**Background**
Operators steer a humanoid robot's hands by moving their own. They wear a motion-capture body suit, but it stops at the elbow: the robot's fingers don't follow, and the operator can't feel when it grips. We need a sensor glove for the right hand, with touch feedback, that also reports the forearm's attitude.

**Goals**
- Read twelve joint angles: knuckle and middle joint of each finger, index spread, and three thumb joints. Also read both wrist angles.
- Cover the hand's range: knuckles 90°, middle joints 100°, index spread 30°, thumb 65°, 55° and 80° from its base; wrist flexion 70° each way, tilt 35° and 20°.
- Sample 60 times a second, on the suit's frame pulse.
- Press on the pads of thumb, index and middle finger with 1.5 N or more over 2 mm or more, never above 5 N, within 0.1 s. Let go if power fails.

**Constraints**
- Hand 190 mm long, 200 mm round the palm; forearm 160 to 200 mm round above the wrist.
- Worn mass up to 120 g. Nothing thicker than 13 mm on a finger's pad.
- Forearm unit within 35 x 55 x 16 mm. Anything with its own cell runs 7 hours.
- The host stand, 2 m away, offers USB at 5 V (0.15 W for the hand's electronics), three switched 24 V outputs, and three switched air outputs at 0.65 bar that vent when power fails, for 4 mm push-in stems. The frame pulse comes by 3.5 mm jack.
- A snagged lead pulls with 10 N. The forearm fastening is pulled tight with 20 N.
- Indoor use, against sweating skin.
- Supply a light forearm form that holds the glove between sessions.
- 20 a year. The maker has machining, cloth cutting and sewing, printing, small-batch moulding and electronics assembly, with outside suppliers for sheet metal, casting, plating and volume moulding.

# The design

## What the hand asks of the glove

The wearer's hand is the skeleton, so no finger joint needs a hinge, motor or bearing. The cloth and sensors must give way as the back of each joint lengthens. A sensor 13.3 mm above the index finger's middle hinge sees 13.3 x 1.745 rad = 23 mm at 100°. That length, not force, sizes the finger sensors.

The only driven loads are at three fingertips. The other load cases are a 10 N tug on a lead and a 20 N pull on the forearm fastening.

## Choosing how to read and how to press

| Choice | Option | Result |
|---|---|---|
| Joint angles | Cameras | Fingers hide each other in a fist |
| | An inertial board on every segment | Eleven small rigid boxes; two bus addresses per chip don't serve them |
| | **Bend strips, one per joint** | Two wires each, flat, and they follow the cloth |
| Fingertip | Vibration motor | No steady push |
| | 24 V solenoid | Iron and a live coil would disturb the hand board's compass |
| | Motor and screw | A self-locking screw doesn't let go without power |
| | **Air and a button** | Light, and vents with the host's outputs |
| Electronics | On the forearm | 24 sensor wires cross a wrist that bends 70° each way |
| | **On the back of the hand** | Two leads cross it |

## Ten strips and one exception

Each strip is 4.8 mm wide and 0.3 thick, and lies flat to the one hinge it crosses. It is fixed at its wired end and slides in a cloth sleeve.

- Middle joints and thumb end: the sleeve begins beyond the joint and isn't stretched. The index strip reaches 28.5 mm into it; 23 mm slides out, so 5 mm stays in at full bend.
- Knuckles, thumb base and thumb knuckle: past most of these joints the strip is only 2 to 4 mm longer than the arc, too little to stay in a short sleeve. The sleeve therefore spans the joint and stretches by a third to about a half. The middle knuckle has more to spare, but shares the ring's sleeve.

The index knuckle bends and spreads. Turning a strip edgewise by 30° would strain its edge by 2.4 mm x 0.52 rad / 46 mm = 2.7%, and film buckles. So a 12 mm square inertial board sits on the finger's lower band, in a case 14.6 mm square and 4.7 high, and gives both angles against the hand board. Ten strips and these two angles make twelve.

The wrist angles are the difference between the hand board's attitude and that of a tracker on the forearm. Both have a compass.

## A fingertip pad 8.5 mm high

At 65 kPa, 1.5 N plus an estimated 1.2 N for rolling the bladder needs 2.7 / 0.065 = 42 mm², or 7.3 mm diameter. I take a working diameter of 9, midway between the 7 mm button head and the 11 mm ring it rolls in. That gives 0.065 x 63.6 = 4.1 N, under the 5 N limit even with no losses. I rate the pad at 2.1 N, which leaves something for the glove's cloth.

The bladder is a silicone hat 0.5 thick that rolls, so its area stays nearly constant over the stroke. Its bead is 1.25 high in a 1.0 groove, squeezed by 20% when the guide is screwed home.

The height adds up: 2.5 bore, 2.5 stroke, 2 button head, 0.5 bladder, 0.2 pip, 0.8 shell floor. The head stops on the guide's collar after 2.5 mm. Vented, the finger has to push the button back flush.

The reaction needs something that doesn't stretch. A 9 mm hook-and-loop strap runs round pad and finger and laps about 27 mm over the nail: 2.05 N a side over 27 x 9 mm is 8 kPa. An elastic wrap covers it. The thumb's air inlet points sideways, out of the fold of its end joint.

## Cloth that bends where the hand does

The body is 0.5 mm stretch cloth, one room up to the webs. Above the back panel each knuckle has its own stretch tongue, which closes to a ring at the web. Finger stalls lap these rings by 6 mm, and begin under the lower bands. Bands sit on both sides of each middle joint: the lower one carries the keeper of that joint's sensor, the upper one its sleeve.

## Hand unit, tracker and strap

The 45 x 33 mm hand board sits in a tray glued to the back panel, under a 50 x 38 cover. A tongue on the tray takes both leads, tied twice, so that a tug doesn't reach the plugs. It points to the little finger's side, out of the way of a wrist that bends back.

The tracker has its own cell and radio, so strap and glove go on separately. It measures 30 x 47 x 13 mm, on 1 mm of hook tape. The strap is about 333 mm long. On a 200 mm forearm one turn takes about 210, which leaves 120 to lap; the closure uses 29 mm.

## Materials and processes at 20 a year

| Pieces | Material | Process and what it asks |
|---|---|---|
| Panels, roots, stalls, thumb patch, wraps | Fabric, 0.5; wraps 1.0 | Laser cut with 6 mm allowance, sewn, steamed on printed lasts |
| Cuff | Fabric | Shirred with two rows of elastic, steamed on a fluted last |
| Bands, sleeves, keepers, strap pieces | Fabric | Laser cut, rolled or folded; each develops flat |
| Tray, covers, cases, tracker base | PA12 | Powder printed without tooling; cavities stay open so powder gets out |
| Pad shell, guide | Aluminium 6061-T6 | Turned in one chucking, then milled; M16 x 0.5 between them |
| Button | Acetal | Turned; rounded where the bladder rolls |
| Bladder | Silicone, 30 Shore A | Pressed in a two-part mould, parted round the middle of the bead |
| Boards | FR4 | Assembled in house |
| Forearm form | PA12 shell, foam wrist | Printed; moulded |

Bought: bend strips, barbs with silicone collars, tubes and couplings, an in-line jack, JST GH connectors, M2 screws and inserts, cell, ties, heat-shrink and lead plugs.

## Wires over moving joints

Wires that cross a joint stand over it in a free bow, at least 1.2 times the joint's arc longer than the straight way. Four keepers on the back of the hand take their pull. Only sockets with the same pin-out share a pin count. Air runs in 2.5 x 1.5 mm tubes from the palm side of the fingertips.

## Putting it together, and taking it apart

Sew panels, cuff and thumb; then roots, stalls and bands; then sleeves and keepers. Thread the strips and glue their boots in. Glue on the closed finger case, since its wires share the index finger's keeper. Set the bows with the hand in a fist and stitch the wire keepers shut. Glue on the tray, fit the board, plug in, tie the leads and close the cover. Strap on the leak-tested pads last.

Pads, wraps and hand board come off again. A pad guide unscrews for a new bladder.

## Check against the brief

| Target | Verdict |
|---|---|
| Twelve angles, full ranges | Met in reach. The thumb knuckle is among the tightest: strip 15 mm past the hinge, arc 12.8. Accuracy to be tested. With the palm level, gravity doesn't show index spread; its drift has to be corrected whenever the hand tilts |
| Wrist angles | Read over the whole range; accuracy to be tested |
| 60 Hz on the frame pulse | Pulse lead and socket provided; timing to be tested. The tracker has no pulse lead, so the host must match its radio samples to the pulse |
| 1.5 N, 2 mm, at most 5 N | By calculation 2.1 N rated, 2.5 mm, 4.1 N peak. A working diameter of 9.9 mm or a supply of 0.79 bar would reach 5 N, so force is to be measured over the stroke |
| Within 0.1 s | 2.5 mm at 40 mm/s is 0.06 s; to be tested with 2 m of tube |
| Lets go without power | The outputs vent; up to 1.2 N may remain while the finger rolls the bladder back, so release isn't shown. To be tested; at that force the bladder needs a thinner wall or the button a return spring |
| 13 mm on a finger's pad | Met: 11 mm over the wrap |
| 120 g worn | Estimate 100 g; to be weighed |
| Hand size | Cut for this hand; fit to be tested |
| Forearm 160 to 200 mm | Strap length met |
| Forearm unit | Met: 30 x 47 x 14 mm with its tape |
| 7 hours | 150 mAh allows 21 mA on average; to be tested |
| 5 V, 0.15 W | 30 mA budget; to be measured |
| 10 N tug | About 5 MPa of twist and 4 of bending in the tongue's neck, where printed PA12 bears about 45; the grip of ties, tray glue and air barbs to be tested. The air tubes pull on the fingertips until they get a tie at the cuff, which isn't in the model yet |
| 20 N strap pull | 15 kPa on the hook tape; to be tested |
| Sweat | Boots and finger case are sealed, the hand board's cover and the tracker aren't; to be tested. Both boards need a protective coating and the aluminium pads anodising |
| Forearm form | Provided: printed shell with a foam wrist, estimated at 50 g; the cuff's grip on it to be tested |
| 20 a year | Met: only bladder and foam wrist need moulds |

Weak spots that remain:
- The bows stand up to about 30 mm above the cloth and can snag; the air tubes hang over the palm. The bows need a stretch cover, still to be drawn.
- A larger hand soon uses up the 2 mm spare on the tightest strips.
- Stretched sleeves and bands resist a fist slightly.
- The fingers' end joints have no sensor; the host infers them from the middle joints.
- The three four-way plugs can be swapped, which harms no circuit but moves the wrong robot finger. They need colour marks, and the host a check of each finger at the start.
- Changing a strip often means unpicking a wire keeper.

design.py (build123d, millimetres) builds the pieces and their assembly, and ends with product, the parts list, where each made piece names the folder of its shop programs. Its other words: bodies: what moves as one, the first standing still; joins: how the copies of a body hold; joints: a tree, each at 0 in the pose drawn; stops: copies that meet at the end of a range; cables: drawn only; order: each copy with the way it comes from, and how far; show: about six seconds of the product at work; stands: false if it is held, hung or bolted down; mounted: what a wall, door or bench holds; slings: cloth or cord fast to two bodies; bends: pressed aside as the other moves; yearly: how many are made in a year; spec: the ratings, loads, sizes and flows of such a product; drives: what moves each axis. Part 1 of 3:

FILE: design.py
"""Sensor glove for hand teleoperation, right hand: twelve measured joint angles, three air-driven touch pads and a wrist tracker."""

import functools
import math
from collections import namedtuple

from build123d import *


# ---- Pose. In the hand's frame x runs toward the thumb, y out of the back of the hand, z from the wrist to the fingers.
WRIST_HEIGHT, HAND_LEAN, HAND_TURN = 140, 12, 25
STRAP_TOP, ARM_LEAN, ARM_PITCH, ARM_TURN = (20, 12, 103), 21, 20, 41
WRIST_FLEXION_Z, WRIST_TILT_Z = -4, -9
WRIST_FLEXION, WRIST_TILT = (-55, 85), (-38, 17)  # 70 each way, and 35 and 20, from straight

# ---- Cloth
CLOTH, WRAP_CLOTH = 0.5, 1.0
LAP, ALLOWANCE = 6, 6  # by which a finger lies over its root, and that is cut beyond each seam of the shaped pieces
BAND_LAP, LAP_RISE, PLY_GAP = 60, 0.62, 0.05  # a band's ends lap by so many degrees, and stand so much higher there

# ---- Palm and back: z, x0, x1, y0, y1
PALM_ROWS = [(-5.6, -30, 29, -20, 20, 2.6), (4, -31, 29, -20, 20, 2.6), (12, -33, 30, -20, 20, 2.6), (20, -35, 31, -19, 20, 2.6), (28, -38, 32, -18, 19, 2.7), (36, -40, 33, -17, 18.5, 3),
             (44, -42, 34, -15, 18, 3.4), (52, -44, 35, -14, 17.5, 3.6), (60, -45, 36, -12, 17, 3.6), (68, -46, 36.3, -11, 16, 3.6), (76, -47, 36.3, -11, 14, 3.6)]
PALM_FULLNESS = 2.6
# Centre, half width, half height, swell: ball of the thumb, heel, hollow, the fold under the knuckles, the cushion over it, the dip behind the ring finger, and the hollow below its knuckle
MOUNDS = [((24, -14, 27), 19, 19, 13), ((-26, -16, 30), 20, 20, 3), ((-4, -16, 48), 16, 16, -3), ((-8, -11, 70), 20, 4, -1.2), ((-8, -12, 81), 15, 7, 2.5), ((-18, 12, 89), 10, 8, -1.2),
          ((-19, 17, 57), 10, 16, -3)]
MOUND_FADE = 14
PALM_BOTTOM = PALM_ROWS[1][0]  # seam to the cuff, so that each piece comes off its last
SIDE_SEAM_Y = -3
THUMB_SIDE, KEYHOLE = 25, 34  # the thumb's opening faces so far toward the palm side, at this distance from the hand's middle
# The glove is one room up to the webs, 16 beyond the knuckles; there it thins, and the fingers part
WEBS = [(-50, 81), (-39, 86), (-29.7, 88.5), (-20, 97), (-9.3, 96), (2, 98), (13.1, 95), (24, 90), (39, 88)]  # x, z
KNUCKLE_ZONE, KNUCKLE_ROOM, WEB_SLOPE, WEB_SHARE = (58, 74), 0.7, 8, 0.3  # where the palm takes the fingers' outline, and how far outside it; the length over which it thins, and to what
# Topstitching on the palm: x, z. One row runs under the ball of the thumb, one across the heel
STITCH_D, TOPSTITCHES = 0.5, [[(8, 27), (16, 17), (21, 12), (26, 9), (29, 8)], [(-30, 37), (-23, 35), (-12, 31), (-2, 27), (8, 27)]]
BACK_TOP = 64  # beyond it, each knuckle has a stretch tongue of its own

# ---- Cuff, in the frame of the leaning wrist: z, x0, x1, y0, y1, depth of the gathers, share of the palm's section
CUFF_ROWS = [(-23, -40, 44, -27, 29, 0, 0), (-17, -39, 43, -25, 27, 0, 0), (-12.5, -38, 41, -23, 25, 0.2, 0), (-9.5, -36, 37, -22, 23, -0.6, 0), (-6.5, -33, 32, -22, 22, 0.6, 0),
             (-3.5, -31, 29, -22, 22, -0.6, 0), (-0.5, -31, 29, -22, 22, 0.5, 0.4), (4, -31, 29, -22, 22, 0, 1), (8.5, -31, 29, -22, 22, 0, 1)]
GATHERS, PIPING_D = 26, 1.4
SHIRRING = [(-9.5, -6.5), (-3.5, -0.5)]  # two rows of elastic, stitched in zigzags between these heights, draw the gathers
HEM = [(-50, -4), (-37, -9), (-27, -13), (-26, -22), (-12, -22), (4, -19), (22, -16), (38, -10), (50, -3)]  # x, z; the low stretch is the pull tab

# ---- Fingers. Lengths are measured along the finger from its knuckle. The bands lie over the white cloth, one on each side of the middle joint.
# seam: where the stall begins, under the lower band; cell: the finger's share of the hand's width; palm: where the palm panel ends below it
Finger = namedtuple("Finger", "knuckle fan flex radius band lower upper joint seam cell palm")
FINGERS = {
    "Index": Finger(knuckle=(24.4, 1.8, 78), fan=3, flex=8, radius=11, band=18, lower=10, upper=35, joint=33, seam=18, cell=(13.1, 50), palm=88),
    "Middle": Finger(knuckle=(2, 5.9, 80), fan=0, flex=11, radius=10.5, band=18, lower=19, upper=41, joint=39, seam=21, cell=(-9.3, 13.1), palm=93),
    "Ring": Finger(knuckle=(-19.5, -0.6, 79), fan=0, flex=-2, radius=9.5, band=17, lower=18, upper=40, joint=38, seam=20, cell=(-29.7, -9.3), palm=92),
    "Little": Finger(knuckle=(-37.1, 4.6, 69), fan=-6, flex=8, radius=8.5, band=8.5, lower=16, upper=36, joint=32, seam=20, cell=(-60, -29.7), palm=83),
}
SLANTED_BANDS = {"Index": ((-0.6, 0), 0), "Little": ((0.3, 0.3), 0.3)}  # lower bands that rise to their web: slopes across the finger of the lower edge's two halves, and of the upper edge
ROOT_DEPTH = 10  # how far below the lower band a finger's round begins
WEB_TOP, SPREAD_Z = 72, 68  # the index finger spreads in a piece of its own, under its knuckle
KNUCKLE_RANGE, MIDDLE_JOINT_RANGE, SPREAD_RANGE = 90, 100, 30

# ---- Finger stalls: length, half width, y0, y1; then the length at the tip
STALLS = {
    "Index": ([(58, 10.9, -10.8, 11), (64, 10.2, -9.2, 10.2), (68, 9.5, -7.5, 9.3), (73, 9, -7.5, 8.5), (83, 9, -7.5, 8.5)], 91),
    "Middle": ([(66, 10.3, -10.2, 10.4), (74, 10.1, -9.2, 10.2), (78, 9.5, -7.5, 9.3), (83, 9, -7.5, 8.5), (93, 9, -7.5, 8.5), (98, 8.6, -7.5, 8.5), (107, 8.2, -7.5, 8.3)], 115),
    "Ring": ([(62, 9.4, -9.4, 9.4), (70, 9.2, -9.2, 9), (79, 8.6, -8.4, 8.2)], 90),
    "Little": ([(48, 8.5, -8.5, 8.5), (56, 8.1, -8, 8), (66, 7.8, -7.6, 7.4)], 76),
    "Thumb": ([(13, 13.2, -12.3, 13.8), (20, 12, -7, 14.4), (26, 11, -3.8, 14.6), (30, 10.4, -0.5, 14.5), (34, 10, -0.5, 14.1), (44, 10, -0.5, 14.1)], 54),
}

# ---- Thumb. Lengths are measured along it from the middle of its band. Its pad faces the index finger.
THUMB_MIDDLE, THUMB_SLANT, THUMB_TWIST = (55.4, 4.2, 57.2), 24, -38
THUMB_RADIUS, THUMB_BAND, THUMB_SEAM = 13.5, 20, -5
THUMB_WELT, WELT_SWEEP = 11.5, 270  # a corded seam runs round the thumb just above its band, and stops short of the sensors
THUMB_KNUCKLE, THUMB_JOINT = (2, -8), (2, 17.5)  # y and length of the two hinges
THUMB_ELBOW, THUMB_SWELL, THUMB_BACK = 0.45, 3, 2  # how early the thumb panel turns toward the band, and its swell on the palm side and under the knuckle
THUMB_BASE_AT, THUMB_BASE_LEAN = (33, -2, 18), 25  # in the hand's frame: the thumb swings out and across the palm on a cone about this axis, and meets each fingertip
PATCH = [(25, 15), (34, 19), (60, 22), (60, 36), (43, 34), (39, 28), (28, 28)]  # x, z in the cuff's frame
PATCH_BACK = -23  # how far round the thumb it reaches
THUMB_RANGES = {"base": 65, "knuckle": 55, "end": 80}

FINGER_WRAP_ROWS = [(2, 11.8, -17.8, 11.1, 2.7), (5, 12, -17.8, 11, 3.3), (9, 12.2, -17.8, 10.8, 5.4), (14, 12.2, -17.8, 10.7, 5.6), (19, 12.2, -17.8, 10.6, 5.4),
                    (23, 11.2, -17.4, 10, 2.8), (26.5, 10.1, -13.2, 9.7, 2.2), (29, 9.5, -10, 9.5, 2), (30.5, 10.2, -10.3, 10.1, 2), (32, 9.7, -9.6, 9.6, 2)]
THUMB_WRAP_ROWS = [(0, 13.4, -11.4, 18.9, 2.2), (5, 13.2, -11, 19, 2.8), (9.5, 12.5, -10.8, 19.3, 5), (14, 12.4, -10.8, 19.4, 5.2), (18.5, 12.4, -10.8, 19.4, 5),
                   (23, 11.2, -10.3, 16.2, 2.7), (26.5, 9.6, -6.8, 13.8, 2.2), (29, 8.6, -5.2, 12.8, 2), (30.5, 9, -5.6, 13, 2), (32, 8, -4.6, 12, 2)]
THUMB_WRAP_MITRE = 8  # its lower edge rises toward the pad
WRAP_BACK_FULLNESS, THUMB_BACK_FULLNESS = 2.6, 2  # the thumb's wrap lies on its strap at each side of the sensor's sleeve
WRAPS = {"Index": (64, 18), "Middle": (74, 18), "Thumb": (25, 0)}  # where the wrap begins, and how far it is turned on the finger

# ---- Touch pad: air rolls a silicone bladder down, which pushes a button into the fingertip
PAD_AT, INLET_TURN = 14, {"Thumb": -90}  # along the wrap; the thumb's inlet points sideways, out of the fold of its end joint
PAD_D, PAD_FLOOR, PAD_CHAMFER, PAD_CHAMBER = 18, 0.8, 0.8, 12
PAD_THREAD, PAD_PITCH, SHELL_THREAD, GUIDE_THREAD, PILOT_PLAY = 16, 0.5, 2, 1.8, 0.2  # M16 x 0.5, and its length in each piece
PAD_STROKE, GUIDE_HEIGHT, GUIDE_HOLE, GUIDE_STOP = 2.5, 3.5, 4.6, 2.5  # the collar that stops the button ends below the bladder's fold
ROLL_D, ROLL_DEPTH, VENT_D = 11, 2, 1.5  # the ring in which the bladder rolls; its two vents take a pin spanner
BUTTON_D, BUTTON_HEAD_D, BUTTON_HEAD, BUTTON_ROUND = 4.5, 7, 2, 0.5  # the head is the piston, and its side backs the bladder's wall
BLADDER, BLADDER_FOLD, BLADDER_PIP = 0.5, 0.6, (3, 0.2)  # the pip lies on the shell's floor, and lets the air in over the crown
BEAD, BEAD_GROOVE, BEAD_SEAT = (0.85, 1.25), (12.4, 14.7), 1  # width and height of the bead; diameters and height of its groove, which it fills to 79%, squeezed by 20%
GUIDE_SEAT = GUIDE_HEIGHT + BLADDER - BEAD_SEAT  # here the guide is screwed hard against the shell
BUTTON_HEIGHT = GUIDE_STOP + PAD_STROKE + BUTTON_HEAD
PAD_HEIGHT = BUTTON_HEIGHT + BLADDER + BLADDER_PIP[1] + PAD_FLOOR
INLET_D, INLET_Z, INLET_FLAT = 3, 6.1, 0.4  # M3, in a flat
BARB_SHANK, BARB_HEX, BARB_NECK, BARB_LENGTH, BARB_BORE, BARB_D, BARB_RIDGE = 2.5, (4.5, 1.5), 2, 8, 1, 1.6, 2
TUBE_D, COLLAR_D, COLLAR_BORE, COLLAR_LENGTHS = 2.5, 4, 2.3, {"clear": 7, "red": 11}
# A hook-and-loop strap that doesn't stretch is drawn tight round pad and finger, and takes the button's reaction
PAD_STRAP_WIDTH, PAD_STRAP_CORNER, INLET_HOLE = 9, 1.3, 5.4

# ---- Bend strips in their sleeves
STRIP_WIDTH, STRIP, STRIP_TAIL, STRIP_SHORT_BY, STRIP_CORNER, TERMINAL, TERMINAL_PITCH = 4.8, 0.3, 5, 0.5, 1.5, (1.4, 0.6, 2.5), 2.5
BOOT_LENGTH, BOOT_WALL, BOOT_ROOM = 6, 0.5, 1.2  # a keeper of cloth laps each boot over its whole length, and is sewn to the glove
WIRE_D = 0.8  # 30 AWG, silicone
STRIP_Y, STRIP_ROOM, SLEEVE_FLAT, KEEPER_FLAT, WIRE_KEEPER = 2 * CLOTH + PLY_GAP, 1, 5, 5.4, 5
# A strip reaches 2 or more past the arc that its joint opens. The arcs: 14, 23 and 15 at the middle, ring and little knuckles, 19 to 23 at the middle joints, and 15, 13 and 19 along the thumb.
# bare: the strip's length between boot and sleeve. The sleeves of the knuckles and the thumb's base span their joint, and stretch by a third to about a half;
# the others begin beyond the joint, aren't stretched, and keep 4 or more of the strip at full bend
Sleeve = namedtuple("Sleeve", "length bare")
SLEEVES = {"Knuckle": Sleeve(45, 1), "Little knuckle": Sleeve(32, 1), "Joint": Sleeve(29, 4), "Thumb base": Sleeve(29, 1), "Thumb knuckle": Sleeve(26, 1), "Thumb end": Sleeve(24, 3)}
# Its sleeve; x and y on the back of the hand at which it begins; length along the finger at which it ends, and its height over the band there
KNUCKLE_STRIPS = {"Middle": ("Knuckle", 2, 16.9, 24, 0.7), "Ring": ("Knuckle", -19.5, 14, 27.5, 0.2), "Little": ("Little knuckle", -34.5, 15.7, 19, 0)}
JOINT_STRIPS = {"Index": 30, "Middle": 36, "Ring": 35.5, "Little": 28}  # length along the finger at which it begins
THUMB_STRIPS = {"Thumb knuckle": (-19.5, 14.3, 14), "Thumb end": (15.5, 14.2, 15.5)}  # length along the thumb at which it begins; y of its two ends
THUMB_BASE_STRIP = ((-1.9, 16.5, 6), 35.2)  # its lead end in the frame of the thumb's base, and how steeply it falls to the thumb
CHANNELS = {"Index": ["Index middle joint"], "Middle": ["Middle knuckle", "Middle middle joint"], "Ring": ["Ring middle joint", "Ring knuckle"],
            "Little": ["Little knuckle", "Little middle joint"], "Thumb": ["Thumb base", "Thumb knuckle", "Thumb end"]}  # in the order of their socket's pins

# ---- Finger unit. The index knuckle bends and spreads, so no strip crosses it: an inertial board on the finger gives both angles against the hand board's.
# Its y points to the wrist, z away from the finger
FINGER_UNIT_AT, FINGER_BOARD = 13.5, (12, 12, 0.8)
CASE_GAP, CASE_WALL, CASE_ROOM, LID, LID_SPIGOT, LID_ROUND = 0.3, 1, 1.9, 1, 0.5, 0.8
CASE_FOOT, CASE_FOOT_Y = (9, 8), -2.5
WIRE_SLOT, WIRE_GRIP = 7, 0.7  # a jaw on the lid squeezes the wires to this height in their slot, and takes their pull off the solder
BUS = {"red": "+3V3", "yellow": "SCL", "green": "SDA", "black": "GND"}  # its wires, in the order of their pins
BUS_PITCH, BUS_LANE, BUS_Y = 2.1, 1.6, 4.3
SOLDER_SLOT = 2  # a slot in the case's floor takes the wires' solder joints, and is filled with neutral-cure silicone
CASE_HEIGHT = CASE_WALL + FINGER_BOARD[2] + CASE_ROOM

# ---- Wires that cross a joint stand over it in a free bow, between their sensor and a keeper on the back of the hand that takes their pull off the plug
WIRE_KEEPERS = {"Index": (15, 56, 10), "Middle": (-8, 56, 0), "Little": (-34, 39, -10), "Thumb": (26, 35, 25)}  # x and z at which it begins, and its slant toward the thumb
WIRE_BEND = 3.2
# Keeper, lane in it, and the bow's points from the sensor on, in the hand's frame. A bow is longer than the straight way by 1.2 x the arcs that its joints open, or more
BOWS = {
    "Index knuckle": ("Index", -0.8, [(16, 38, 76)]),
    "Index middle joint": ("Index", 1.6, [(31, 19, 109), (22, 29, 108), (12, 40, 86)]),
    "Middle middle joint": ("Middle", 0.8, [(-3, 39, 86)]),
    "Ring middle joint": ("Middle", -0.8, [(-14, 44, 85)]),
    "Little middle joint": ("Little", -0.8, [(-37, 39, 66)]),
    "Thumb knuckle": ("Thumb", 0.8, [(54, 4, 33), (48, 20, 44), (36, 30, 48)]),
    "Thumb end": ("Thumb", -0.8, [(68, -7, 61), (55, 15, 69), (33, 36, 61)]),
}

# ---- Hand unit. Its x is the hand's, y points to the wrist, z away from the hand
UNIT_AT, UNIT_SLOPE = (-4, 19.8, 29), 4
HAND_BOARD, HAND_BOARD_Z, BOARD_CORNER, BOARD_HOLE = (45, 33, 1.0), 2.4, 2, 2.2
HAND_SCREWS = [(18.5, -6.5), (-18.5, 4.5)]
TRAY_MARGIN, TRAY_FLOOR_Z, TRAY_LEDGE = 1, 1.4, 1.5
COVER_GAP, COVER_WALL, ROOF, COVER_BOTTOM_Z, COVER_TOP_Z, COVER_ROUND = 0.3, 1.2, 1.8, 0.8, 9.9, 2
BOSS_D, BOSS_FLOOR, HEAD_ROOM, INSERT_D, INSERT_LENGTH, M2, M2_LENGTH, M2_CLEAR = 6.2, 1.2, 4.6, 3, 3, 2, 5, 2.4
# JST GH, 1.25 pitch, side entry
GH_PITCH, GH_ENDS, GH_DEPTH, GH_HEIGHT, GH_MOUTH = 1.25, 4.5, 4.05, 4.25, 2.45
GH_PLUG_ENDS, GH_PLUG, GH_ENTRY, GH_WALL, GH_LATCH, GH_GRIP = 2.5, 5.7, 2.6, 0.7, 2.5, 0.04
# Only sockets with one pin-out share a pin count, so no plug fits where it does harm: the thumb's has a seventh, empty way, and the USB lead's a fifth for its screen
SOCKETS = {"Index": (6, 14, -13.2, 0), "Middle": (4, 3, -13.2, 0), "Ring": (4, -11, -13.2, 0), "Little": (4, -19.2, -4.5, -90),
           "Thumb": (7, 19.2, 3.9, 90), "USB": (5, -15.6, 13.2, 180), "Sync": (2, -6.5, 13.2, 180)}  # ways, x, y, turn
# The two leads are tied twice to a tongue of the tray, on their jackets; their cores lie slack on the way to the plugs. It points to the little finger's side, so that the wrist bends back past it
TONGUE_AT, TONGUE_SLANT = (-25, 24), 80  # where the jackets end
TONGUE, TONGUE_ROOT, TONGUE_HEAD, TONGUE_ROUND, GUSSET = 3.2, 3, 1.2, 0.5, (-21, -8)  # the gusset's ends along the tray's edge
TIES_AT, TIE_WIDTH, TIE = (1, 4.5), 2.5, 1
TONGUE_LENGTH = TIES_AT[-1] + TIE_WIDTH + TONGUE_HEAD
SADDLE = 0.4  # the leads lie so high over the board's face
BEND_SLEEVE_D, BEND_SLEEVE, BEND_SLEEVE_LAP, CORE_D = 3.2, 15, 1, 0.7
TIED = {"USB": (1, ("grey", "black", "green", "white", "red"), (-18.8, 22.2)), "Sync": (-1, ("black", "white"), (-11.5, 24))}  # side of the tongue, cores (grey: the screen's sleeved drain wire), and the x and y that they swing out to

ARM_RADIUS, ARM_FLAT, ARM_TOP, ARM_WALL = 23.5, 12, 1, 1.5
FOREARM_ROWS = [(-140, 13, 7), (-100, 10, 5), (-72, 5.5, 2), (-58, 2, 0.5), (-48, 0, 0)]  # z, growth, shift toward the back
WRIST_ROWS = [(-24, 6.5, 7, 24, 23), (-14, 4.5, 2.5, 24, 20.5)]  # z, centre x and y, half width, half depth
WRIST_GRIP = 2
STRAP_WIDTH, STRAP_CLOTH, STRAP_END = 47, 2, 75
STRAP_PLY = STRAP_CLOTH + CLOTH
TAB_SWEEP, TAB_WIDTH, TAB_CORNER = 60, 38, 8  # under the tab, hook tape takes the lining's place
SEAT = (24, 31, 1)  # hook tape, clear of the tracker's screws

# ---- Tracker. Its y points to the elbow
TRACKER, TRACKER_AT, TRACKER_CORNER, TRACKER_ROUND, TRACKER_WALL = (30, 47, 13), -25, 4, 2.5, 1.2
TRACKER_SEAM_Z, TRACKER_SEAM, TRACKER_LIP = 3, 0.3, (0.8, 1.4)
TRACKER_BOARD, TRACKER_BOARD_Z = (26.6, 43, 0.8), 6.5
TRACKER_KEY = (5, 10)  # length and y of a tab that lets the cover on one way round only
TRACKER_SCREWS, POST_D = [(9.5, -18.4), (-9.5, 18.4)], 2.5
CELL = (20, 25, 4)
CELL_X = (CELL[0] - TRACKER[0]) / 2 + TRACKER_WALL + TRACKER_SEAM + TRACKER_LIP[0]  # glued in against the base's lip, so that the USB socket's legs stand beside the pouch, not over it
CELL_PADS = {"red": (-7, -18.5), "black": (-3.4, -18.5), "white": (0.2, -18.5)}  # plus, minus, thermistor
USB_SLOT, USB_Y, USB_Z, USB_RELIEF = (8.6, 3.4), 2.5, 1.3, 0.4  # micro USB type B
BUTTON_HOLE, BUTTON_Y, BUTTON_Z = 3.2, 16, 1  # a pen tip reaches the pairing switch here; the tracker wakes when it is moved

# ---- Leads
INLINE_TOP, INLINE_LEAN = (-18, 32, 108), 4
INLINE_PROFILE = [(0, 1.6), (8, 2.4), (25, 4.5), (30, 4.5), (30, 4.1), (31, 4.1), (31, 4.4), (43, 4), (52, 2.6)]  # length, radius
JACK_PIN, MARKER, LEAD_D = (3.5, 14), (3.6, 9), 2.4
AIR_PLUG, USB_PLUG, SYNC_PLUG = (7, 12, 4, 12), (15, 7, 22, 12, 4.5, 12), (7, 20)  # push-in stem 4; USB type A; 3.5 mm jack
FLOOR_PLUGS = {"Index": (-62, -70), "Middle": (-42, -70), "Thumb": (-28, -70), "USB": (-62, -12), "Sync": (-40, -12)}
COUPLING_D = 3.6
# The hanging air tubes, from the wrap down: body, x, y, z. A coupling begins at the point named in COUPLINGS
TUBE_WAYS = {
    "Index": [("index proximal", -3.6, -31, 257), ("index proximal", -2, -30, 239), ("hand", -2.7, -33, 205), ("hand", -3.5, -43, 168), ("forearm", -22, -44, 137),
              ("forearm", -64, -42, 120), ("forearm", -93, -42, 84), ("forearm", -79, -46, 40)],
    "Middle": [("middle distal", -29.5, -21, 268), ("hand", -32, -26, 225), ("hand", -35, -27, 168), ("forearm", -38, -32, 110), ("forearm", -40, -42, 42)],
    "Thumb": [("thumb distal", 20.5, -28, 240), ("thumb distal", 18, -30, 227), ("hand", 9, -37, 215), ("hand", -4, -39, 204), ("hand", -15, -35, 186), ("hand", -9, -37, 158), ("forearm", -10, -36, 112), ("forearm", -25, -42, 44)],
}
COUPLINGS = {"Index": 1, "Middle": 1}
USB_WAY, SYNC_LOOP, SYNC_WAY = [("hand", -35, 47, 127), ("forearm", -25, 35, 106), ("forearm", -36, 22, 42)], [("hand", -32, 44, 128)], [("forearm", -23, 28, 28)]

# ---- Frames
CUFF = Pos(0, 0, WRIST_HEIGHT) * Rot(0, -HAND_LEAN, 0)
HAND = CUFF * Rot(0, 0, -HAND_TURN)
THUMB_BALL = HAND * Rot(0, 0, -THUMB_SIDE)
THUMB_AXIS = Pos(THUMB_MIDDLE) * Rot(0, THUMB_SLANT, 0)
THUMB_BASE = HAND * Pos(THUMB_BASE_AT) * Rot(0, -THUMB_BASE_LEAN, 0)
ARM = Pos(STRAP_TOP) * Rot(0, -ARM_LEAN, 0) * Rot(ARM_PITCH, 0, 0) * Rot(0, 0, -ARM_TURN)
IN_HAND = {name: Pos(f.knuckle) * Rot(0, f.fan, 0) * Rot(f.flex, 0, 0) for name, f in FINGERS.items()}
DIGIT = {name: HAND * place for name, place in IN_HAND.items()} | {"Thumb": THUMB_BALL * THUMB_AXIS * Rot(0, 0, THUMB_TWIST)}
TIP = {name: place * Rot(0, 0, WRAPS.get(name, (0, 0))[1]) for name, place in DIGIT.items()}
UNIT = HAND * Pos(UNIT_AT) * Rot(UNIT_SLOPE - 90, 0, 0)
FINGER_UNIT = DIGIT["Index"] * Pos(0, FINGERS["Index"].radius + CLOTH + LAP_RISE + 2 * PLY_GAP, FINGER_UNIT_AT) * Rot(-90, 0, 0)
CLAMP = UNIT * Pos(*TONGUE_AT, HAND_BOARD_Z + HAND_BOARD[2]) * Rot(0, 0, 180 + TONGUE_SLANT)
LEAD_END = {name: CLAMP * Pos(side * BEND_SLEEVE_D / 2, 0, SADDLE + BEND_SLEEVE_D / 2) * Rot(90, 0, 0) for name, (side, *_) in TIED.items()}
SEAT_FRAME = ARM * Pos(0, ARM_RADIUS + 2 * STRAP_PLY, TRACKER_AT) * Rot(-90, 0, 0)
POD = SEAT_FRAME * Pos(0, 0, SEAT[2])
INLINE = Pos(INLINE_TOP) * Rot(0, 180 + INLINE_LEAN, 0)
PAD = {name: TIP[name] * Pos(0, STALLS[name][0][-1][2], at + PAD_AT) * Rot(90, 0, 0) * Rot(0, 0, INLET_TURN.get(name, 0)) for name, (at, _) in WRAPS.items()}
BARB = {name: place * Pos(0, INLET_FLAT - PAD_D / 2, INLET_Z) * Rot(90, 0, 0) for name, place in PAD.items()}
SOCKET = {name: UNIT * Pos(x, y, HAND_BOARD_Z + HAND_BOARD[2]) * Rot(0, 0, turn) for name, (_, x, y, turn) in SOCKETS.items()}
BASE = (Align.CENTER, Align.CENTER, Align.MIN)


def point(frame, *xyz):
    return (frame * Pos(*xyz)).position


def way(frame, *xyz):
    return (point(frame, *xyz) - frame.position).normalized()


# ---- Rings: the closed sections that the cloth is lofted through, as points
def row_at(rows, z):
    """The row at z, on curves that pass through the given rows and never overshoot them."""
    k = next((k for k in range(len(rows) - 1) if z <= rows[k + 1][0]), len(rows) - 2)
    h, out = rows[k + 1][0] - rows[k][0], []
    t = (z - rows[k][0]) / h
    for column in range(len(rows[0])):
        rates = [(b[column] - a[column]) / (b[0] - a[0]) for a, b in zip(rows, rows[1:])]
        p, q = [rates[0], *(2 * a * b / (a + b) if a * b > 0 else 0 for a, b in zip(rates, rates[1:])), rates[-1]][k:k + 2]
        out.append((1 - t) ** 2 * ((1 + 2 * t) * rows[k][column] + t * h * p) + t * t * ((3 - 2 * t) * rows[k + 1][column] + (t - 1) * h * q))
    return out


def eased(rows, step):
    """Rows at even steps: a loft through uneven sections bulges."""
    count = round((rows[-1][0] - rows[0][0]) / step)
    return [row_at(rows, rows[0][0] + (rows[-1][0] - rows[0][0]) * k / count) for k in range(count + 1)]


def rays(count):
    return [Vector(math.cos(math.tau * k / count), math.sin(math.tau * k / count)) for k in range(count)]


def ring(z, x0, x1, y0, y1, front=2.0, back=None, count=24):
    """An oval at height z. Fullness 2 is an ellipse, 4 nearly a rounded box; front is the palm side."""
    a, b, points = (x1 - x0) / 2, (y1 - y0) / 2, []
    for ray in rays(count):
        n = back if back and ray.Y > 0 else front
        r = (abs(ray.X) ** n + abs(ray.Y) ** n) ** (-1 / n)
        points.append(Vector(x0 + a + a * r * ray.X, y0 + b + b * r * ray.Y, z))
    return points


def outward(points):
    """The outward direction at each point of a ring, in the ring's plane."""
    quarter = len(points) // 4
    up = (points[quarter] - points[0]).cross(points[2 * quarter] - points[0])
    return [(points[(k + 1) % len(points)] - points[k - 1]).cross(up).normalized() for k in range(len(points))]


def grown(rings, by):
    """The rings of the surface that lies so far outside; the two end rings stay in their planes."""
    out = []
    for i, points in enumerate(rings):
        below, above, moved = rings[max(i - 1, 0)], rings[min(i + 1, len(rings) - 1)], []
        for k, (p, flat) in enumerate(zip(points, outward(points))):
            normal = (points[(k + 1) % len(points)] - points[k - 1]).cross(above[k] - below[k]).normalized()
            moved.append(p + (normal if 0 < i < len(rings) - 1 else flat / max(flat.dot(normal), 0.5)) * by)
        out.append(moved)
    return out


def reach(outline, centre, ray):
    """How far an outline in a plane of constant z lies from centre, along the ray."""
    c, s, x, y = ray.X, ray.Y, centre.X, centre.Y
    local = [((px - x) * c + (py - y) * s, (py - y) * c - (px - x) * s) for px, py in outline]
    return max(u0 + (u1 - u0) * v0 / (v0 - v1) for (u0, v0), (u1, v1) in zip(local, local[1:] + local[:1]) if v0 * v1 <= 0 and v0 != v1)


def flat(points):
    return [(p.X, p.Y) for p in points]


def hoops(rings):
    return [Wire(Edge.make_spline(r, periodic=True, parameters=list(range(len(r) + 1)))) for r in rings]


def lofted(rings):
    return Solid.make_loft(hoops(rings))


def skin(outer, inner, closed=False):
    """A wall between two lofts, open at both ends, or closed at the last."""
    a, b = hoops(outer), hoops(inner)
    ends = [Face(a[0], [b[0]]), *([Face(a[-1]), Face(b[-1])] if closed else [Face(a[-1], [b[-1]])])]
    return Solid(Shell([*Shell.make_loft(a).faces(), *Shell.make_loft(b).faces(), *ends]))


def smooth(value, low, high):
    return math.sin(math.pi / 2 * min(1, max(0, (value - low) / (high - low)))) ** 2


def web_z(x):
    return row_at(WEBS, x)[1]


@functools.cache
def knuckle_line():
    """The middles of the four fingers where they leave the hand, and the outline of a cloth drawn round them."""
    middles = [point(IN_HAND[name], 0, 0, f.lower - ROOT_DEPTH / 2) for name, f in FINGERS.items()]
    sides = [max((c + ray * (f.radius + KNUCKLE_ROOM) for c, f in zip(middles, FINGERS.values())), key=ray.dot) for ray in rays(72)]
    return middles, flat(sides)


def palm_ring(z, count=56):
    _, x0, x1, y0, y1, back = row_at(PALM_ROWS, min(z, PALM_ROWS[-1][0]))
    plain = ring(z, x0, x1, y0, y1, PALM_FULLNESS, back, count)
    if share := smooth(z, *KNUCKLE_ZONE):
        (index, *_, little), outline = knuckle_line()
        centre = Vector((x0 + x1) / 2, (y0 + y1) / 2, z)
        plain = [p + (p - centre) * share * (reach(outline, centre, (p - centre).normalized()) / (p - centre).length - 1) for p in plain]
        for k, p in enumerate(plain):
            spine = little + (index - little) * min(1, max(0, (p.X - little.X) / (index.X - little.X)))
            thinned = (1 - WEB_SHARE) * smooth(z - web_z(p.X), 1 - WEB_SLOPE, 1)
            plain[k] = p + (Vector(spine.X, spine.Y, z) - p) * thinned

    def swell(p):
        return sum(h * math.exp(-((p.X - x) ** 2 + (p.Y - y) ** 2) / wide ** 2 - ((p.Z - at) / high) ** 2) for (x, y, at), wide, high, h in MOUNDS)

    return [p + n * smooth(z, PALM_BOTTOM, PALM_BOTTOM + MOUND_FADE) * swell(p) for p, n in zip(plain, outward(plain))]


@functools.cache
def palm_rings():
    heights = [row[0] for row in eased(PALM_ROWS[:-2], 3.2)]
    return [palm_ring(z) for z in heights + list(range(round(heights[-1]) + 2, max(z for _, z in WEBS) + 4, 2))]


@functools.cache
def cuff_rings():
    count, rings = 4 * GATHERS, []
    seam, centre = flat(point(Rot(0, 0, -HAND_TURN), p) for p in palm_ring(PALM_BOTTOM, 2 * count)), Vector(0, 0, 0)
    for z, x0, x1, y0, y1, depth, share in eased(CUFF_ROWS, 1.5):
        oval = flat(ring(z, x0, x1, y0, y1, 2.2, count=2 * count))
        radii = [share * reach(seam, centre, ray) + (1 - share) * reach(oval, centre, ray) + depth * math.cos(math.pi * k / 2) for k, ray in enumerate(rays(count))]
        rings.append([ray * r + Vector(0, 0, z) for ray, r in zip(rays(count), radii)])
    return rings


def zigzag_points(low, high):
    """Round the cuff, from trough to trough."""
    rings = cuff_rings()
    rows = [min(range(len(rings)), key=lambda i: abs(rings[i][0].Z - z)) for z in (low, (low + high) / 2, high, (low + high) / 2)]
    return [p + Vector(p.X, p.Y).normalized() * STITCH_D / 2 for k in range(4 * GATHERS) for p in [rings[rows[k % 4]][k]]]


def on_palm(x, z):
    """The point of a stitch on the palm panel, in the hand's frame."""
    points = palm_ring(z, 240)
    p, n = min(((p, n) for p, n in zip(points, outward(points)) if p.Y < 0), key=lambda pair: abs(pair[0].X - x))
    return p + n * STITCH_D / 2


def on_back(x, z):
    """A point of the back panel and its outward direction, in the hand's frame."""
    points = palm_ring(z, 720)
    return min(((p, n) for p, n in zip(points, outward(points)) if p.Y > 0), key=lambda pair: abs(pair[0].X - x))


def welt_points():
    """Round the thumb's stall, from one side of the sensors to the other."""
    r = THUMB_RADIUS + PIPING_D / 4
    return [Vector(0, -r, THUMB_WELT).rotate(Axis.Z, angle) for angle in range(-WELT_SWEEP // 2, WELT_SWEEP // 2 + 1, 15)]


def hem_points():
    """Round the cuff's lower edge."""
    def hem_z(x):
        return next(z0 + (z1 - z0) * (x - x0) / (x1 - x0) for (x0, z0), (x1, z1) in zip(HEM, HEM[1:]) if x <= x1)

    lines = [[a + (b - a) * k / 8 for a, b in zip(line, line[1:]) for k in range(8)] for line in list(zip(*cuff_rings()))[::2]]
    return [next(p for p in line if p.Z >= hem_z(p.X)) for line in lines]


def stall_rings(name, wall=0.0):
    rows, tip = STALLS[name]
    radius, width = band_size(name)
    start, band_top = (THUMB_SEAM, width / 2) if name == "Thumb" else (FINGERS[name].seam, FINGERS[name].upper + width)
    rows = [(z, radius, -radius, radius) for z in (start, band_top)] + rows
    rings = [ring(z, wall - w, w - wall, y0 + wall, y1 - wall) for z, w, y0, y1 in eased(rows, 1.8)]
    z, w, y0, y1 = rows[-1]
    for angle in range(12, 90, 12):
        c, s = math.cos(math.radians(angle)), math.sin(math.radians(angle))
        a, b = (w - wall) * c, ((y1 - y0) / 2 - wall) * c
        rings.append(ring(z + (tip - wall - z) * s, -a, a, (y0 + y1) / 2 - b, (y0 + y1) / 2 + b))
    return rings


def band_size(name):
    return (THUMB_RADIUS, THUMB_BAND) if name == "Thumb" else (FINGERS[name].radius, FINGERS[name].band)


def wrap_rings(rows, back=WRAP_BACK_FULLNESS):
    return [ring(z, -w, w, y0, y1, n, min(n, back), 32) for z, w, y0, y1, n in eased(rows, 1.4)]


@functools.cache
def thumb_panel_rings(count=32, steps=12):
    """An elbow from the opening in the palm panel to the thumb's band."""
    opening = Pos(KEYHOLE, 0, 0) * Rot(0, 90, 0)
    plane = Plane(Rot(0, 0, -THUMB_SIDE) * opening)
    edge = plane.to_local_coords(section(lofted(palm_rings()), plane, mode=Mode.PRIVATE).face()).outer_wire()
    outline, centre = flat(edge @ (k / 120) for k in range(120)), edge.bounding_box().center()
    axis, back, rings = way(THUMB_AXIS, 0, 0, 1), way(Rot(0, 0, THUMB_TWIST), 0, 1, 0), [[] for _ in range(steps + 1)]
    for ray in (ray.rotate(Axis.Z, -45) for ray in rays(count)):  # from its seam
        a = point(opening, centre + ray * reach(outline, centre, ray))
        b = point(THUMB_AXIS, ray * THUMB_RADIUS - Vector(0, 0, THUMB_BAND / 2))
        knee = b - axis * THUMB_ELBOW * (b - a).length
        swell = Vector(0, -THUMB_SWELL * min(0, ray.Y) ** 2, 0) + way(THUMB_AXIS, ray) * THUMB_BACK * max(0, ray.dot(back)) ** 2
        for k, points in enumerate(rings):
            t = k / steps
            points.append(a * (1 - t) ** 2 + knee * 2 * t * (1 - t) + b * t * t + swell * math.sin(math.pi * t) ** 2)
    return rings


def arm_ring(z, growth=0, shift=0, count=32):
    """The forearm's oval: two half rounds and two flats."""
    r, half, points = ARM_RADIUS + growth, ARM_FLAT / 2, []
    for ray in rays(count):
        c, s = abs(ray.X), abs(ray.Y)
        far = r / s if c * r < half * s else half * c + math.sqrt(r * r - (half * s) ** 2)
        points.append(ray * far + Vector(0, shift, z))
    return points


def wrist_rings():
    """From the forearm's top into the cuff's gathers."""
    z, x0, x1, y0, y1, depth, _ = min(CUFF_ROWS, key=lambda row: row[2] - row[1] + row[5])
    inside = CLOTH + abs(depth)
    ovals = [ring(h, x - a, x + a, y - b, y + b, count=32) for h, x, y, a, b in WRIST_ROWS]
    ovals += [ring(h, x0 + inside, x1 - inside, y0 + inside, y1 - inside, 2.2, count=32) for h in (z - WRIST_GRIP, z + WRIST_GRIP / 2)]
    start = round(32 * ARM_TURN / 360)
    rings = [[point(CUFF.inverse() * ARM, p) for p in arm_ring(ARM_TOP)], *(r[-start:] + r[:-start] for r in ovals)]
    heights = [sum(p.Z for p in r) / len(r) for r in rings]
    lines = [[Vector(row[1:]) for row in eased([(h, *p) for h, p in zip(heights, line)], 3.5)] for line in zip(*rings)]
    return [list(r) for r in zip(*lines)]


# ---- Where the sensors lie. A strip runs along z from its boot, and its sleeve's underside is on y = 0. Each strip lies flat to the one hinge that it crosses.
def laid(start, toward, normal):
    along = (Vector(toward) - Vector(start)).normalized()
    return Location(Plane(start, x_dir=Vector(normal).cross(along), z_dir=along))


def span(kind):
    """From a strip's boot to its sleeve's far end."""
    return sum(SLEEVES[kind])


def over_knuckle(name):
    kind, x, y, length, lift = KNUCKLE_STRIPS[name]
    end = point(IN_HAND[name], 0, FINGERS[name].radius + CLOTH + LAP_RISE + lift, length)
    along = (end - Vector(x, y, end.Z - span(kind))).normalized()
    return HAND * laid(end - along * span(kind), end, along.cross(Vector(1, 0, 0)))


def along_thumb(name):
    start, low, high = THUMB_STRIPS[name]
    return DIGIT["Thumb"] * laid((0, low, start), (0, high, start + span(name)), (0, 1, 0))


def keeper_place(x, z, slant):
    start, normal = on_back(x, z)
    end, _ = on_back(x + WIRE_KEEPER * math.sin(math.radians(slant)), z + WIRE_KEEPER * math.cos(math.radians(slant)))
    return HAND * laid(start, end, normal)


Strip = namedtuple("Strip", "kind place lead far")  # lead, far: the bodies at its two ends
STRIPS = {f"{name} knuckle": Strip(kind, over_knuckle(name), "hand", f"{name.lower()} proximal") for name, (kind, *_) in KNUCKLE_STRIPS.items()}
STRIPS |= {f"{name} middle joint": Strip("Joint", DIGIT[name] * Pos(0, f.radius + CLOTH + LAP_RISE, JOINT_STRIPS[name]), f"{name.lower()} proximal", f"{name.lower()} distal")
           for name, f in FINGERS.items()}
STRIPS |= {"Thumb base": Strip("Thumb base", THUMB_BASE * Pos(THUMB_BASE_STRIP[0]) * Rot(0, 0, -THUMB_BASE_STRIP[1]) * Rot(0, 90, 0), "hand", "thumb base"),
           "Thumb knuckle": Strip("Thumb knuckle", along_thumb("Thumb knuckle"), "thumb base", "thumb proximal"),
           "Thumb end": Strip("Thumb end", along_thumb("Thumb end"), "thumb proximal", "thumb distal")}
KEEPER = {name: keeper_place(*row) for name, row in WIRE_KEEPERS.items()}


# ---- Strips of cloth that are wound anticlockwise round circles: x, y, radius. They are listed as the heading at which they start, and flats and turns
Winding = namedtuple("Winding", "start heading turns tail")


def winding(circles, first, last, lead=0.0, tail=0.0):
    """From the heading first to the heading last, with a flat at each end."""
    headings, flats = [first], [lead]
    for (x0, y0, r0), (x1, y1, r1) in zip(circles, circles[1:]):
        span = math.hypot(x1 - x0, y1 - y0)
        headings.append(math.degrees(math.atan2(y1 - y0, x1 - x0) - math.asin((r1 - r0) / span)))
        flats.append(math.sqrt(span ** 2 - (r1 - r0) ** 2))
    turns = [(length, r, (b - a) % 360) for length, (_, _, r), a, b in zip(flats, circles, headings, headings[1:] + [last])]
    ahead = Vector(1, 0).rotate(Axis.Z, first)
    return Winding(Vector(circles[0][:2]) + ahead.rotate(Axis.Z, -90) * circles[0][2] - ahead * lead, first, turns, tail)


def wound_strip(path, width):
    with BuildPart() as strip:
        with BuildSketch():
            with BuildLine():
                ends = []
                for out in (0, CLOTH):
                    ahead = Vector(1, 0).rotate(Axis.Z, path.heading)
                    first = last = path.start + ahead.rotate(Axis.Z, -90) * out
                    for length, radius, sweep in (*path.turns, (path.tail, 0, 0)):
                        if length:
                            last = Line(last, last + ahead * length) @ 1
                        if sweep:
                            last, ahead = JernArc(last, ahead, radius + out, sweep) @ 1, ahead.rotate(Axis.Z, sweep)
                    ends.append((first, last))
                for a, b in zip(*ends):
                    Line(a, b)
            make_face()
        extrude(amount=width, dir=(0, 0, 1))
    return strip.part


# ---- The glove's cloth
def tube(rings, wall=CLOTH):
    with BuildPart() as cloth:
        add(skin(rings, grown(rings, -wall)))
    return cloth.part


def slab(low, high):
    return Solid.make_box(*(b - a for a, b in zip(low, high)), Plane(low))


@functools.cache
def hand_body(wall=0.0):
    """The hand from the cuff to the webs, with the beginnings of its four fingers; with a wall, the room inside."""
    with BuildPart() as webs:
        with BuildSketch(Plane.XZ):
            with BuildLine():
                line = Spline(*((x, web_z(x) - wall) for x in range(WEBS[0][0], WEBS[-1][0] + 1, 2)))
                Polyline(line @ 1, (WEBS[-1][0], 120), (WEBS[0][0], 120), line @ 0)
            make_face()
        extrude(amount=50, both=True)
    with BuildPart() as hand:
        add(lofted(grown(palm_rings(), -wall) if wall else palm_rings()))
        add(webs.part, mode=Mode.SUBTRACT)
        for name, f in FINGERS.items():
            with Locations(IN_HAND[name] * Pos(0, 0, f.lower - ROOT_DEPTH - wall)):
                Cylinder(f.radius - CLOTH - wall, f.seam - f.lower + ROOT_DEPTH + 2 * (LAP + wall), align=BASE)
    return hand.part


@functools.cache
def hand_shell():
    with BuildPart() as shell:
        add(hand_body())
        split(bisect_by=Plane.XY.offset(PALM_BOTTOM), keep=Keep.TOP)
        add(hand_body(CLOTH), mode=Mode.SUBTRACT)
    return shell.part


def palm_outline():
    """The palm panel's share of the hand, seen from the palm: x, z."""
    steps = [(x, f.palm) for f in FINGERS.values() for x in f.cell[::-1]]
    return [(steps[0][0], 0), *steps, (steps[-1][0], 0)]


def make_palm_panel():
    with BuildPart() as panel:
        add(hand_shell())
        with BuildSketch(Plane.XZ.offset(-SIDE_SEAM_Y)):
            Polygon(*palm_outline(), align=None)
        extrude(amount=50, mode=Mode.INTERSECT)
        add(keyhole_cut(), mode=Mode.SUBTRACT)
    return panel.part


def keyhole_cut():
    """The opening for the thumb."""
    return slab((KEYHOLE, -50, 0), (100, 50, BACK_TOP)).rotate(Axis.Z, -THUMB_SIDE)


def make_back_panel():
    with BuildPart() as panel:
        add(hand_shell())
        add(slab((-100, SIDE_SEAM_Y, 0), (100, 100, BACK_TOP)), mode=Mode.INTERSECT)
        add(keyhole_cut(), mode=Mode.SUBTRACT)
    return panel.part


def hem_cut():
    """What is trimmed off below the cuff's hem."""
    with BuildPart() as cut:
        with BuildSketch(Plane.XZ):
            Polygon(*HEM[::-1], (HEM[0][0], -60), (HEM[-1][0], -60), align=None)
        extrude(amount=100, both=True)
    return cut.part


def make_cuff():
    with BuildPart() as cuff:
        add(tube(cuff_rings()))
        add(hem_cut(), mode=Mode.SUBTRACT)
        split(bisect_by=Plane.XY.offset(PALM_BOTTOM), keep=Keep.BOTTOM)
    return cuff.part


def palm_cut(name):
    """The palm panel's share of a finger's cell."""
    return slab((-100, -100, 0), (100, SIDE_SEAM_Y, FINGERS[name].palm))


def root(name, low=BACK_TOP, high=None):
    """A tongue over the knuckle, open toward its neighbours, which closes to a ring at the web and runs on into the stall."""
    f = FINGERS[name]
    with BuildPart() as cloth:
        add(hand_shell())
        add(slab((f.cell[0], -100, low), (f.cell[1], 100, high or point(IN_HAND[name], 0, 0, f.seam + LAP).Z)), mode=Mode.INTERSECT)
        add(palm_cut(name), mode=Mode.SUBTRACT)
    return cloth.part


def make_index_web():
    return root("Index", high=WEB_TOP)


def make_index_root():
    return root("Index", low=WEB_TOP)


def make_middle_root():
    return root("Middle")


def make_ring_root():
    return root("Ring")


def make_little_root():
    return root("Little")


def band_winding(name):
    """Once round the finger and over itself, with the lap at +y."""
    radius = band_size(name)[0]
    return winding([(0, 0, radius), (0, LAP_RISE, radius)], 180 - BAND_LAP / 2, 180 + BAND_LAP / 2)


def band_edges(name, x):
    """The heights of a slanted band's two edges, at x across the finger."""
    lower, upper = SLANTED_BANDS[name]
    return lower[x > 0] * x, FINGERS[name].band + upper * x


def plain_band(name):
    return wound_strip(band_winding(name), band_size(name)[1])


def slanted_band(name):
    radius, width = band_size(name)
    across = (-radius - 1, 0, radius + 1)
    with BuildPart() as band:
        with Locations((0, 0, -width)):
            add(wound_strip(band_winding(name), 3 * width))
        with BuildSketch(Plane.XZ):
            Polygon(*((x, band_edges(name, x)[0]) for x in across), *((x, band_edges(name, x)[1]) for x in across[::-2]), align=None)
        extrude(amount=2 * radius, both=True, mode=Mode.INTERSECT)
    return band.part


def make_index_band():
    return plain_band("Index")


def make_middle_band():
    return plain_band("Middle")


def make_ring_band():
    return plain_band("Ring")


def make_little_band():
    return plain_band("Little")


def make_thumb_band():
    return plain_band("Thumb")


def make_index_lower_band():
    return slanted_band("Index")


def make_little_lower_band():
    return slanted_band("Little")


def stall(name):
    with BuildPart() as cloth:
        add(skin(stall_rings(name), stall_rings(name, CLOTH), closed=True))
    return cloth.part


def make_index_stall():
    return stall("Index")


def make_middle_stall():
    return stall("Middle")


def make_ring_stall():
    return stall("Ring")


def make_little_stall():
    return stall("Little")


def make_thumb_stall():
    return stall("Thumb")


def make_thumb_panel():
    with BuildPart() as panel:
        add(tube(thumb_panel_rings()))
        extrude(panel.faces().filter_by(GeomType.PLANE).sort_by(Axis.Z)[-1], amount=THUMB_SEAM + THUMB_BAND / 2, dir=way(THUMB_AXIS, 0, 0, 1))  # on under the band
    return panel.part


def make_finger_wrap():
    return tube(wrap_rings(FINGER_WRAP_ROWS), WRAP_CLOTH)


def mitre_cut():
    """What is trimmed off below the thumb wrap."""
    with BuildPart() as cut:
        with Locations(Pos(0, THUMB_WRAP_ROWS[0][3] + WRAP_CLOTH, 0) * Rot(-THUMB_WRAP_MITRE, 0, 0)):
            Box(200, 200, 50, align=(Align.CENTER, Align.CENTER, Align.MAX))
    return cut.part


def inlet_cut(place, depth=0.0):
    """The hole through which the thumb's barb leaves the piece that lies at this place."""
    return Solid.make_cylinder(INLET_HOLE / 2, PAD_D, Plane(place.inverse() * BARB["Thumb"] * Pos(0, 0, -depth)))


def make_thumb_wrap():
    with BuildPart() as wrap:
        add(tube(wrap_rings(THUMB_WRAP_ROWS, THUMB_BACK_FULLNESS), WRAP_CLOTH))
        add(mitre_cut(), mode=Mode.SUBTRACT)
        add(inlet_cut(wrap_place("Thumb"), BARB_SHANK), mode=Mode.SUBTRACT)
    return wrap.part


def patch_cut():
    """What is trimmed off round the thumb patch, in the cuff's frame."""
    with BuildPart() as cut:
        with BuildSketch(Plane.XZ):
            Rectangle(300, 300)
            Polygon(*PATCH, align=None, mode=Mode.SUBTRACT)
        extrude(amount=100, both=True)
    return cut.part


def patch_rings():
    return [[point(CUFF.inverse() * THUMB_BALL, p) for p in r] for r in thumb_panel_rings()]


def make_thumb_patch():
    with BuildPart() as patch:
        add(skin(grown(patch_rings(), CLOTH), patch_rings()))
        add(patch_cut(), mode=Mode.SUBTRACT)
        split(bisect_by=Plane.XZ.offset(-PATCH_BACK), keep=Keep.TOP)
    return patch.part


# ---- Touch pad, along z from the face that lies on the finger
def turned(profile):
    with BuildPart() as part:
        with BuildSketch(Plane.XZ):
            Polygon(*profile, align=None)
        revolve(axis=Axis.Z)
    return part.part

def make_pad_shell():
    with BuildPart() as shell:
        Cylinder(PAD_D / 2, PAD_HEIGHT, align=BASE)
        chamfer(shell.edges().sort_by(Axis.Z)[-1], PAD_CHAMFER)
        for d, depth in ((PAD_THREAD, SHELL_THREAD), (PAD_THREAD - PAD_PITCH, GUIDE_SEAT), (BEAD_GROOVE[1], GUIDE_SEAT + BEAD_SEAT), (PAD_CHAMBER, PAD_HEIGHT - PAD_FLOOR)):
            Cylinder(d / 2, depth, align=BASE, mode=Mode.SUBTRACT)
        with BuildSketch(Plane.XZ.offset(PAD_D / 2)):
            with Locations((0, GUIDE_SEAT)):
                Rectangle(PAD_D, PAD_HEIGHT, align=(Align.CENTER, Align.MIN))
        extrude(amount=-INLET_FLAT, mode=Mode.SUBTRACT)
        with BuildSketch(Plane.XZ):
            with Locations((0, INLET_Z)):
                Circle(INLET_D / 2)
        extrude(amount=PAD_D, mode=Mode.SUBTRACT)
    return shell.part


def make_pad_guide():
    with BuildPart() as guide:
        for d, height in ((PAD_THREAD, GUIDE_THREAD), (PAD_THREAD - PAD_PITCH - PILOT_PLAY, GUIDE_SEAT), (BEAD_GROOVE[0], GUIDE_HEIGHT)):
            Cylinder(d / 2, height, align=BASE)
        with BuildSketch(Plane.XY.offset(GUIDE_HEIGHT)):
            Circle(ROLL_D / 2)
            Circle(BUTTON_HEAD_D / 2, mode=Mode.SUBTRACT)
        extrude(amount=-ROLL_DEPTH, mode=Mode.SUBTRACT)
        with Locations((0, 0, GUIDE_STOP)):
            Cylinder(ROLL_D / 2, GUIDE_HEIGHT, align=BASE, mode=Mode.SUBTRACT)
        Hole(GUIDE_HOLE / 2)
        with PolarLocations((ROLL_D + BUTTON_HEAD_D) / 4, 2):
            Hole(VENT_D / 2)
    return guide.part


def make_pad_button():
    with BuildPart() as button:
        Cylinder(BUTTON_D / 2, BUTTON_HEIGHT, align=BASE)
        with Locations((0, 0, BUTTON_HEIGHT - BUTTON_HEAD)):
            Cylinder(BUTTON_HEAD_D / 2, BUTTON_HEAD, align=BASE)
        fillet([button.edges().sort_by(Axis.Z)[k] for k in (0, -1)], BUTTON_ROUND)
    return button.part


def make_bladder():
    """A hat that sits on the button's head, with a bead round its brim. The bead is drawn at its free height."""
    head, roll, bead, brim, crown = BUTTON_HEAD_D / 2, ROLL_D / 2, sum(BEAD_GROOVE) / 4, GUIDE_HEIGHT + BLADDER / 2, BUTTON_HEIGHT + BLADDER / 2
    with BuildPart() as bladder:
        with BuildSketch(Plane.XZ):
            with BuildLine():
                FilletPolyline((0, crown), (head + BLADDER / 2, crown), (roll - BLADDER, brim), (bead, brim), radius=BLADDER_FOLD)
                offset(amount=BLADDER / 2)
            make_face()
            with Locations((bead, GUIDE_SEAT + BEAD_SEAT / 2)):
                SlotOverall(BEAD[1], BEAD[0], rotation=90)
            with Locations((0, crown)):
                Rectangle(BLADDER_PIP[0] / 2, BLADDER / 2 + BLADDER_PIP[1], align=Align.MIN)
            split(bisect_by=Plane.YZ)
        revolve(axis=Axis.Z)
    return bladder.part


def make_barb():
    (flats, height), bore, stem, ridge = BARB_HEX, BARB_BORE / 2, BARB_D / 2, BARB_RIDGE / 2
    neck = height + BARB_NECK
    middle = (neck + BARB_LENGTH) / 2
    with BuildPart() as barb:
        with BuildSketch():
            RegularPolygon(flats / 2, 6, major_radius=False)
            Circle(bore, mode=Mode.SUBTRACT)
        extrude(amount=height)
        add(turned([(bore, -BARB_SHANK), (INLET_D / 2, -BARB_SHANK), (INLET_D / 2, height), (TUBE_D / 2, height), (TUBE_D / 2, neck), (stem, neck), (stem, neck + 1), (ridge, neck + 1),
                    (stem, middle), (stem, middle + 0.5), (ridge, middle + 0.5), (stem - 0.1, BARB_LENGTH), (bore, BARB_LENGTH)]))
    return barb.part


def pad_strap_winding(name):
    """In the fingertip's frame: over the nail, round the pad's back, and over the nail again, where it hooks on to itself."""
    _, half, y0, y1 = next(row for row in STALLS[name][0] if row[0] > WRAPS[name][0] + PAD_AT)
    radius, corner, ply = (y1 - y0) / 2, PAD_STRAP_CORNER, CLOTH + PLY_GAP
    nail = [(side * (half - radius), y1 - radius) for side in (1, -1)]
    back = [(side * (PAD_D / 2 - corner), y0 - PAD_HEIGHT + corner, corner) for side in (-1, 1)]
    return winding([*((*c, radius) for c in nail), *back, *((*c, radius + ply) for c in nail)], 95, 265)


def pad_strap(name):
    with BuildPart() as strap:
        add(wound_strip(pad_strap_winding(name), PAD_STRAP_WIDTH))
        if name in INLET_TURN:
            add(inlet_cut(strap_place(name)), mode=Mode.SUBTRACT)
    return strap.part


def make_finger_pad_strap():
    return pad_strap("Index")


def make_thumb_pad_strap():
    return pad_strap("Thumb")


def hose(outer, inner, length):
    with BuildPart() as part:
        with BuildSketch():
            Circle(outer / 2)
            Circle(inner / 2, mode=Mode.SUBTRACT)
        extrude(amount=length)
    return part.part


def make_collar(colour="clear"):
    return hose(COLLAR_D, COLLAR_BORE, COLLAR_LENGTHS[colour])


# ---- Sensors and their sleeves
def folded(half, folds, first, last):
    """Round each fold: its side, and the heights between which it turns."""
    return winding([(side * half, (low + high) / 2, (high - low) / 2) for side, low, high in folds], first, last, 2 * half, 2 * half)


def sleeve_winding():
    """A strip that is folded round the sensor or the wires, and ends in a lap underneath."""
    top = STRIP_Y + STRIP_ROOM
    return folded(SLEEVE_FLAT / 2, [(1, STRIP_Y, top), (-1, CLOTH, top)], 0, 0)


def keeper_winding():
    """A strip that is folded round a boot, and ends in a lap on top."""
    low, top = STRIP_Y - BOOT_WALL, STRIP_Y + BOOT_ROOM + BOOT_WALL
    return folded(KEEPER_FLAT / 2, [(-1, low, top), (1, low, top + CLOTH + PLY_GAP)], 180, 180)


def sensor_sleeve(kind):
    return wound_strip(sleeve_winding(), SLEEVES[kind].length)


def make_knuckle_sleeve():
    return sensor_sleeve("Knuckle")


def make_little_knuckle_sleeve():
    return sensor_sleeve("Little knuckle")


def make_joint_sleeve():
    return sensor_sleeve("Joint")


def make_thumb_base_sleeve():
    return sensor_sleeve("Thumb base")


def make_thumb_knuckle_sleeve():
    return sensor_sleeve("Thumb knuckle")


def make_thumb_end_sleeve():
    return sensor_sleeve("Thumb end")


def make_boot_keeper():
    return wound_strip(keeper_winding(), BOOT_LENGTH)


def make_wire_keeper():
    return wound_strip(sleeve_winding(), WIRE_KEEPER)


def sensor(kind):
    """Its tip is rounded, to slide back into the sleeve."""
    with BuildPart() as strip:
        with Locations((0, STRIP_Y, -STRIP_TAIL)):
            Box(STRIP_WIDTH, STRIP, STRIP_TAIL + span(kind) - STRIP_SHORT_BY, align=(Align.CENTER, Align.MIN, Align.MIN))
        fillet(strip.edges().filter_by(Axis.Y).group_by(Axis.Z)[-1], STRIP_CORNER)
        with Locations(*((side * TERMINAL_PITCH / 2, STRIP_Y + STRIP, -STRIP_TAIL) for side in (-1, 1))):
            Box(*TERMINAL, align=(Align.CENTER, Align.MIN, Align.MIN))
    return strip.part


def make_boot():
    """Shrunk over a sensor's tail, terminals and wires; the adhesive that fills it is left out"""
    with BuildPart() as boot:
        with BuildSketch():
            with Locations((0, STRIP_Y + BOOT_ROOM / 2)):
                RectangleRounded(STRIP_WIDTH + 2 * BOOT_WALL, BOOT_ROOM + 2 * BOOT_WALL, BOOT_WALL)
                Rectangle(STRIP_WIDTH, BOOT_ROOM, mode=Mode.SUBTRACT)
        extrude(amount=-BOOT_LENGTH)
    return boot.part


# ---- Hand unit
def board(size, holes=(), hole=0.0):
    with BuildPart() as part:
        with BuildSketch():
            RectangleRounded(*size[:2], BOARD_CORNER)
            if holes:
                with Locations(*holes):
                    Circle(hole / 2, mode=Mode.SUBTRACT)
        extrude(amount=size[2])
    return part.part


def make_hand_board():
    return board(HAND_BOARD, HAND_SCREWS, BOARD_HOLE)


def unit_outline(margin):
    return RectangleRounded(HAND_BOARD[0] + 2 * margin, HAND_BOARD[1] + 2 * margin, max(BOARD_CORNER + margin, 1))


def tongue():
    """In the unit's frame: a gusset passes under the cover's wall and rises to the leads; a head keeps the ties on."""
    clamp, half, edge = UNIT.inverse() * CLAMP, BEND_SLEEVE_D, HAND_BOARD[1] / 2
    top, bottom = clamp.position.Z, COVER_BOTTOM_Z - COVER_GAP - TONGUE_ROOT
    with BuildPart() as part:
        with BuildSketch(Plane.XY.offset(bottom)):
            Polygon((GUSSET[0], edge), (GUSSET[1], edge), *flat(point(clamp, side * half, 0, 0) for side in (-1, 1)), align=None)
        extrude(amount=top - bottom)
        with BuildSketch(Plane.XY.offset(COVER_BOTTOM_Z - COVER_GAP)):
            unit_outline(TRAY_MARGIN + 2 * COVER_GAP + COVER_WALL)
        extrude(amount=COVER_TOP_Z, mode=Mode.SUBTRACT)
        with Locations(clamp * Pos(0, -TONGUE_LENGTH, SADDLE)):
            Box(2 * half, TONGUE_LENGTH + BEND_SLEEVE_LAP, TONGUE, align=(Align.CENTER, Align.MIN, Align.MAX))
            Box(2 * (half + TIE), TONGUE_HEAD, TONGUE, align=(Align.CENTER, Align.MIN, Align.MAX))
        fillet(part.faces().sort_by(Axis(clamp.position, way(clamp, 0, -1, 0)))[-1].edges(), TONGUE_ROUND)
    return part.part
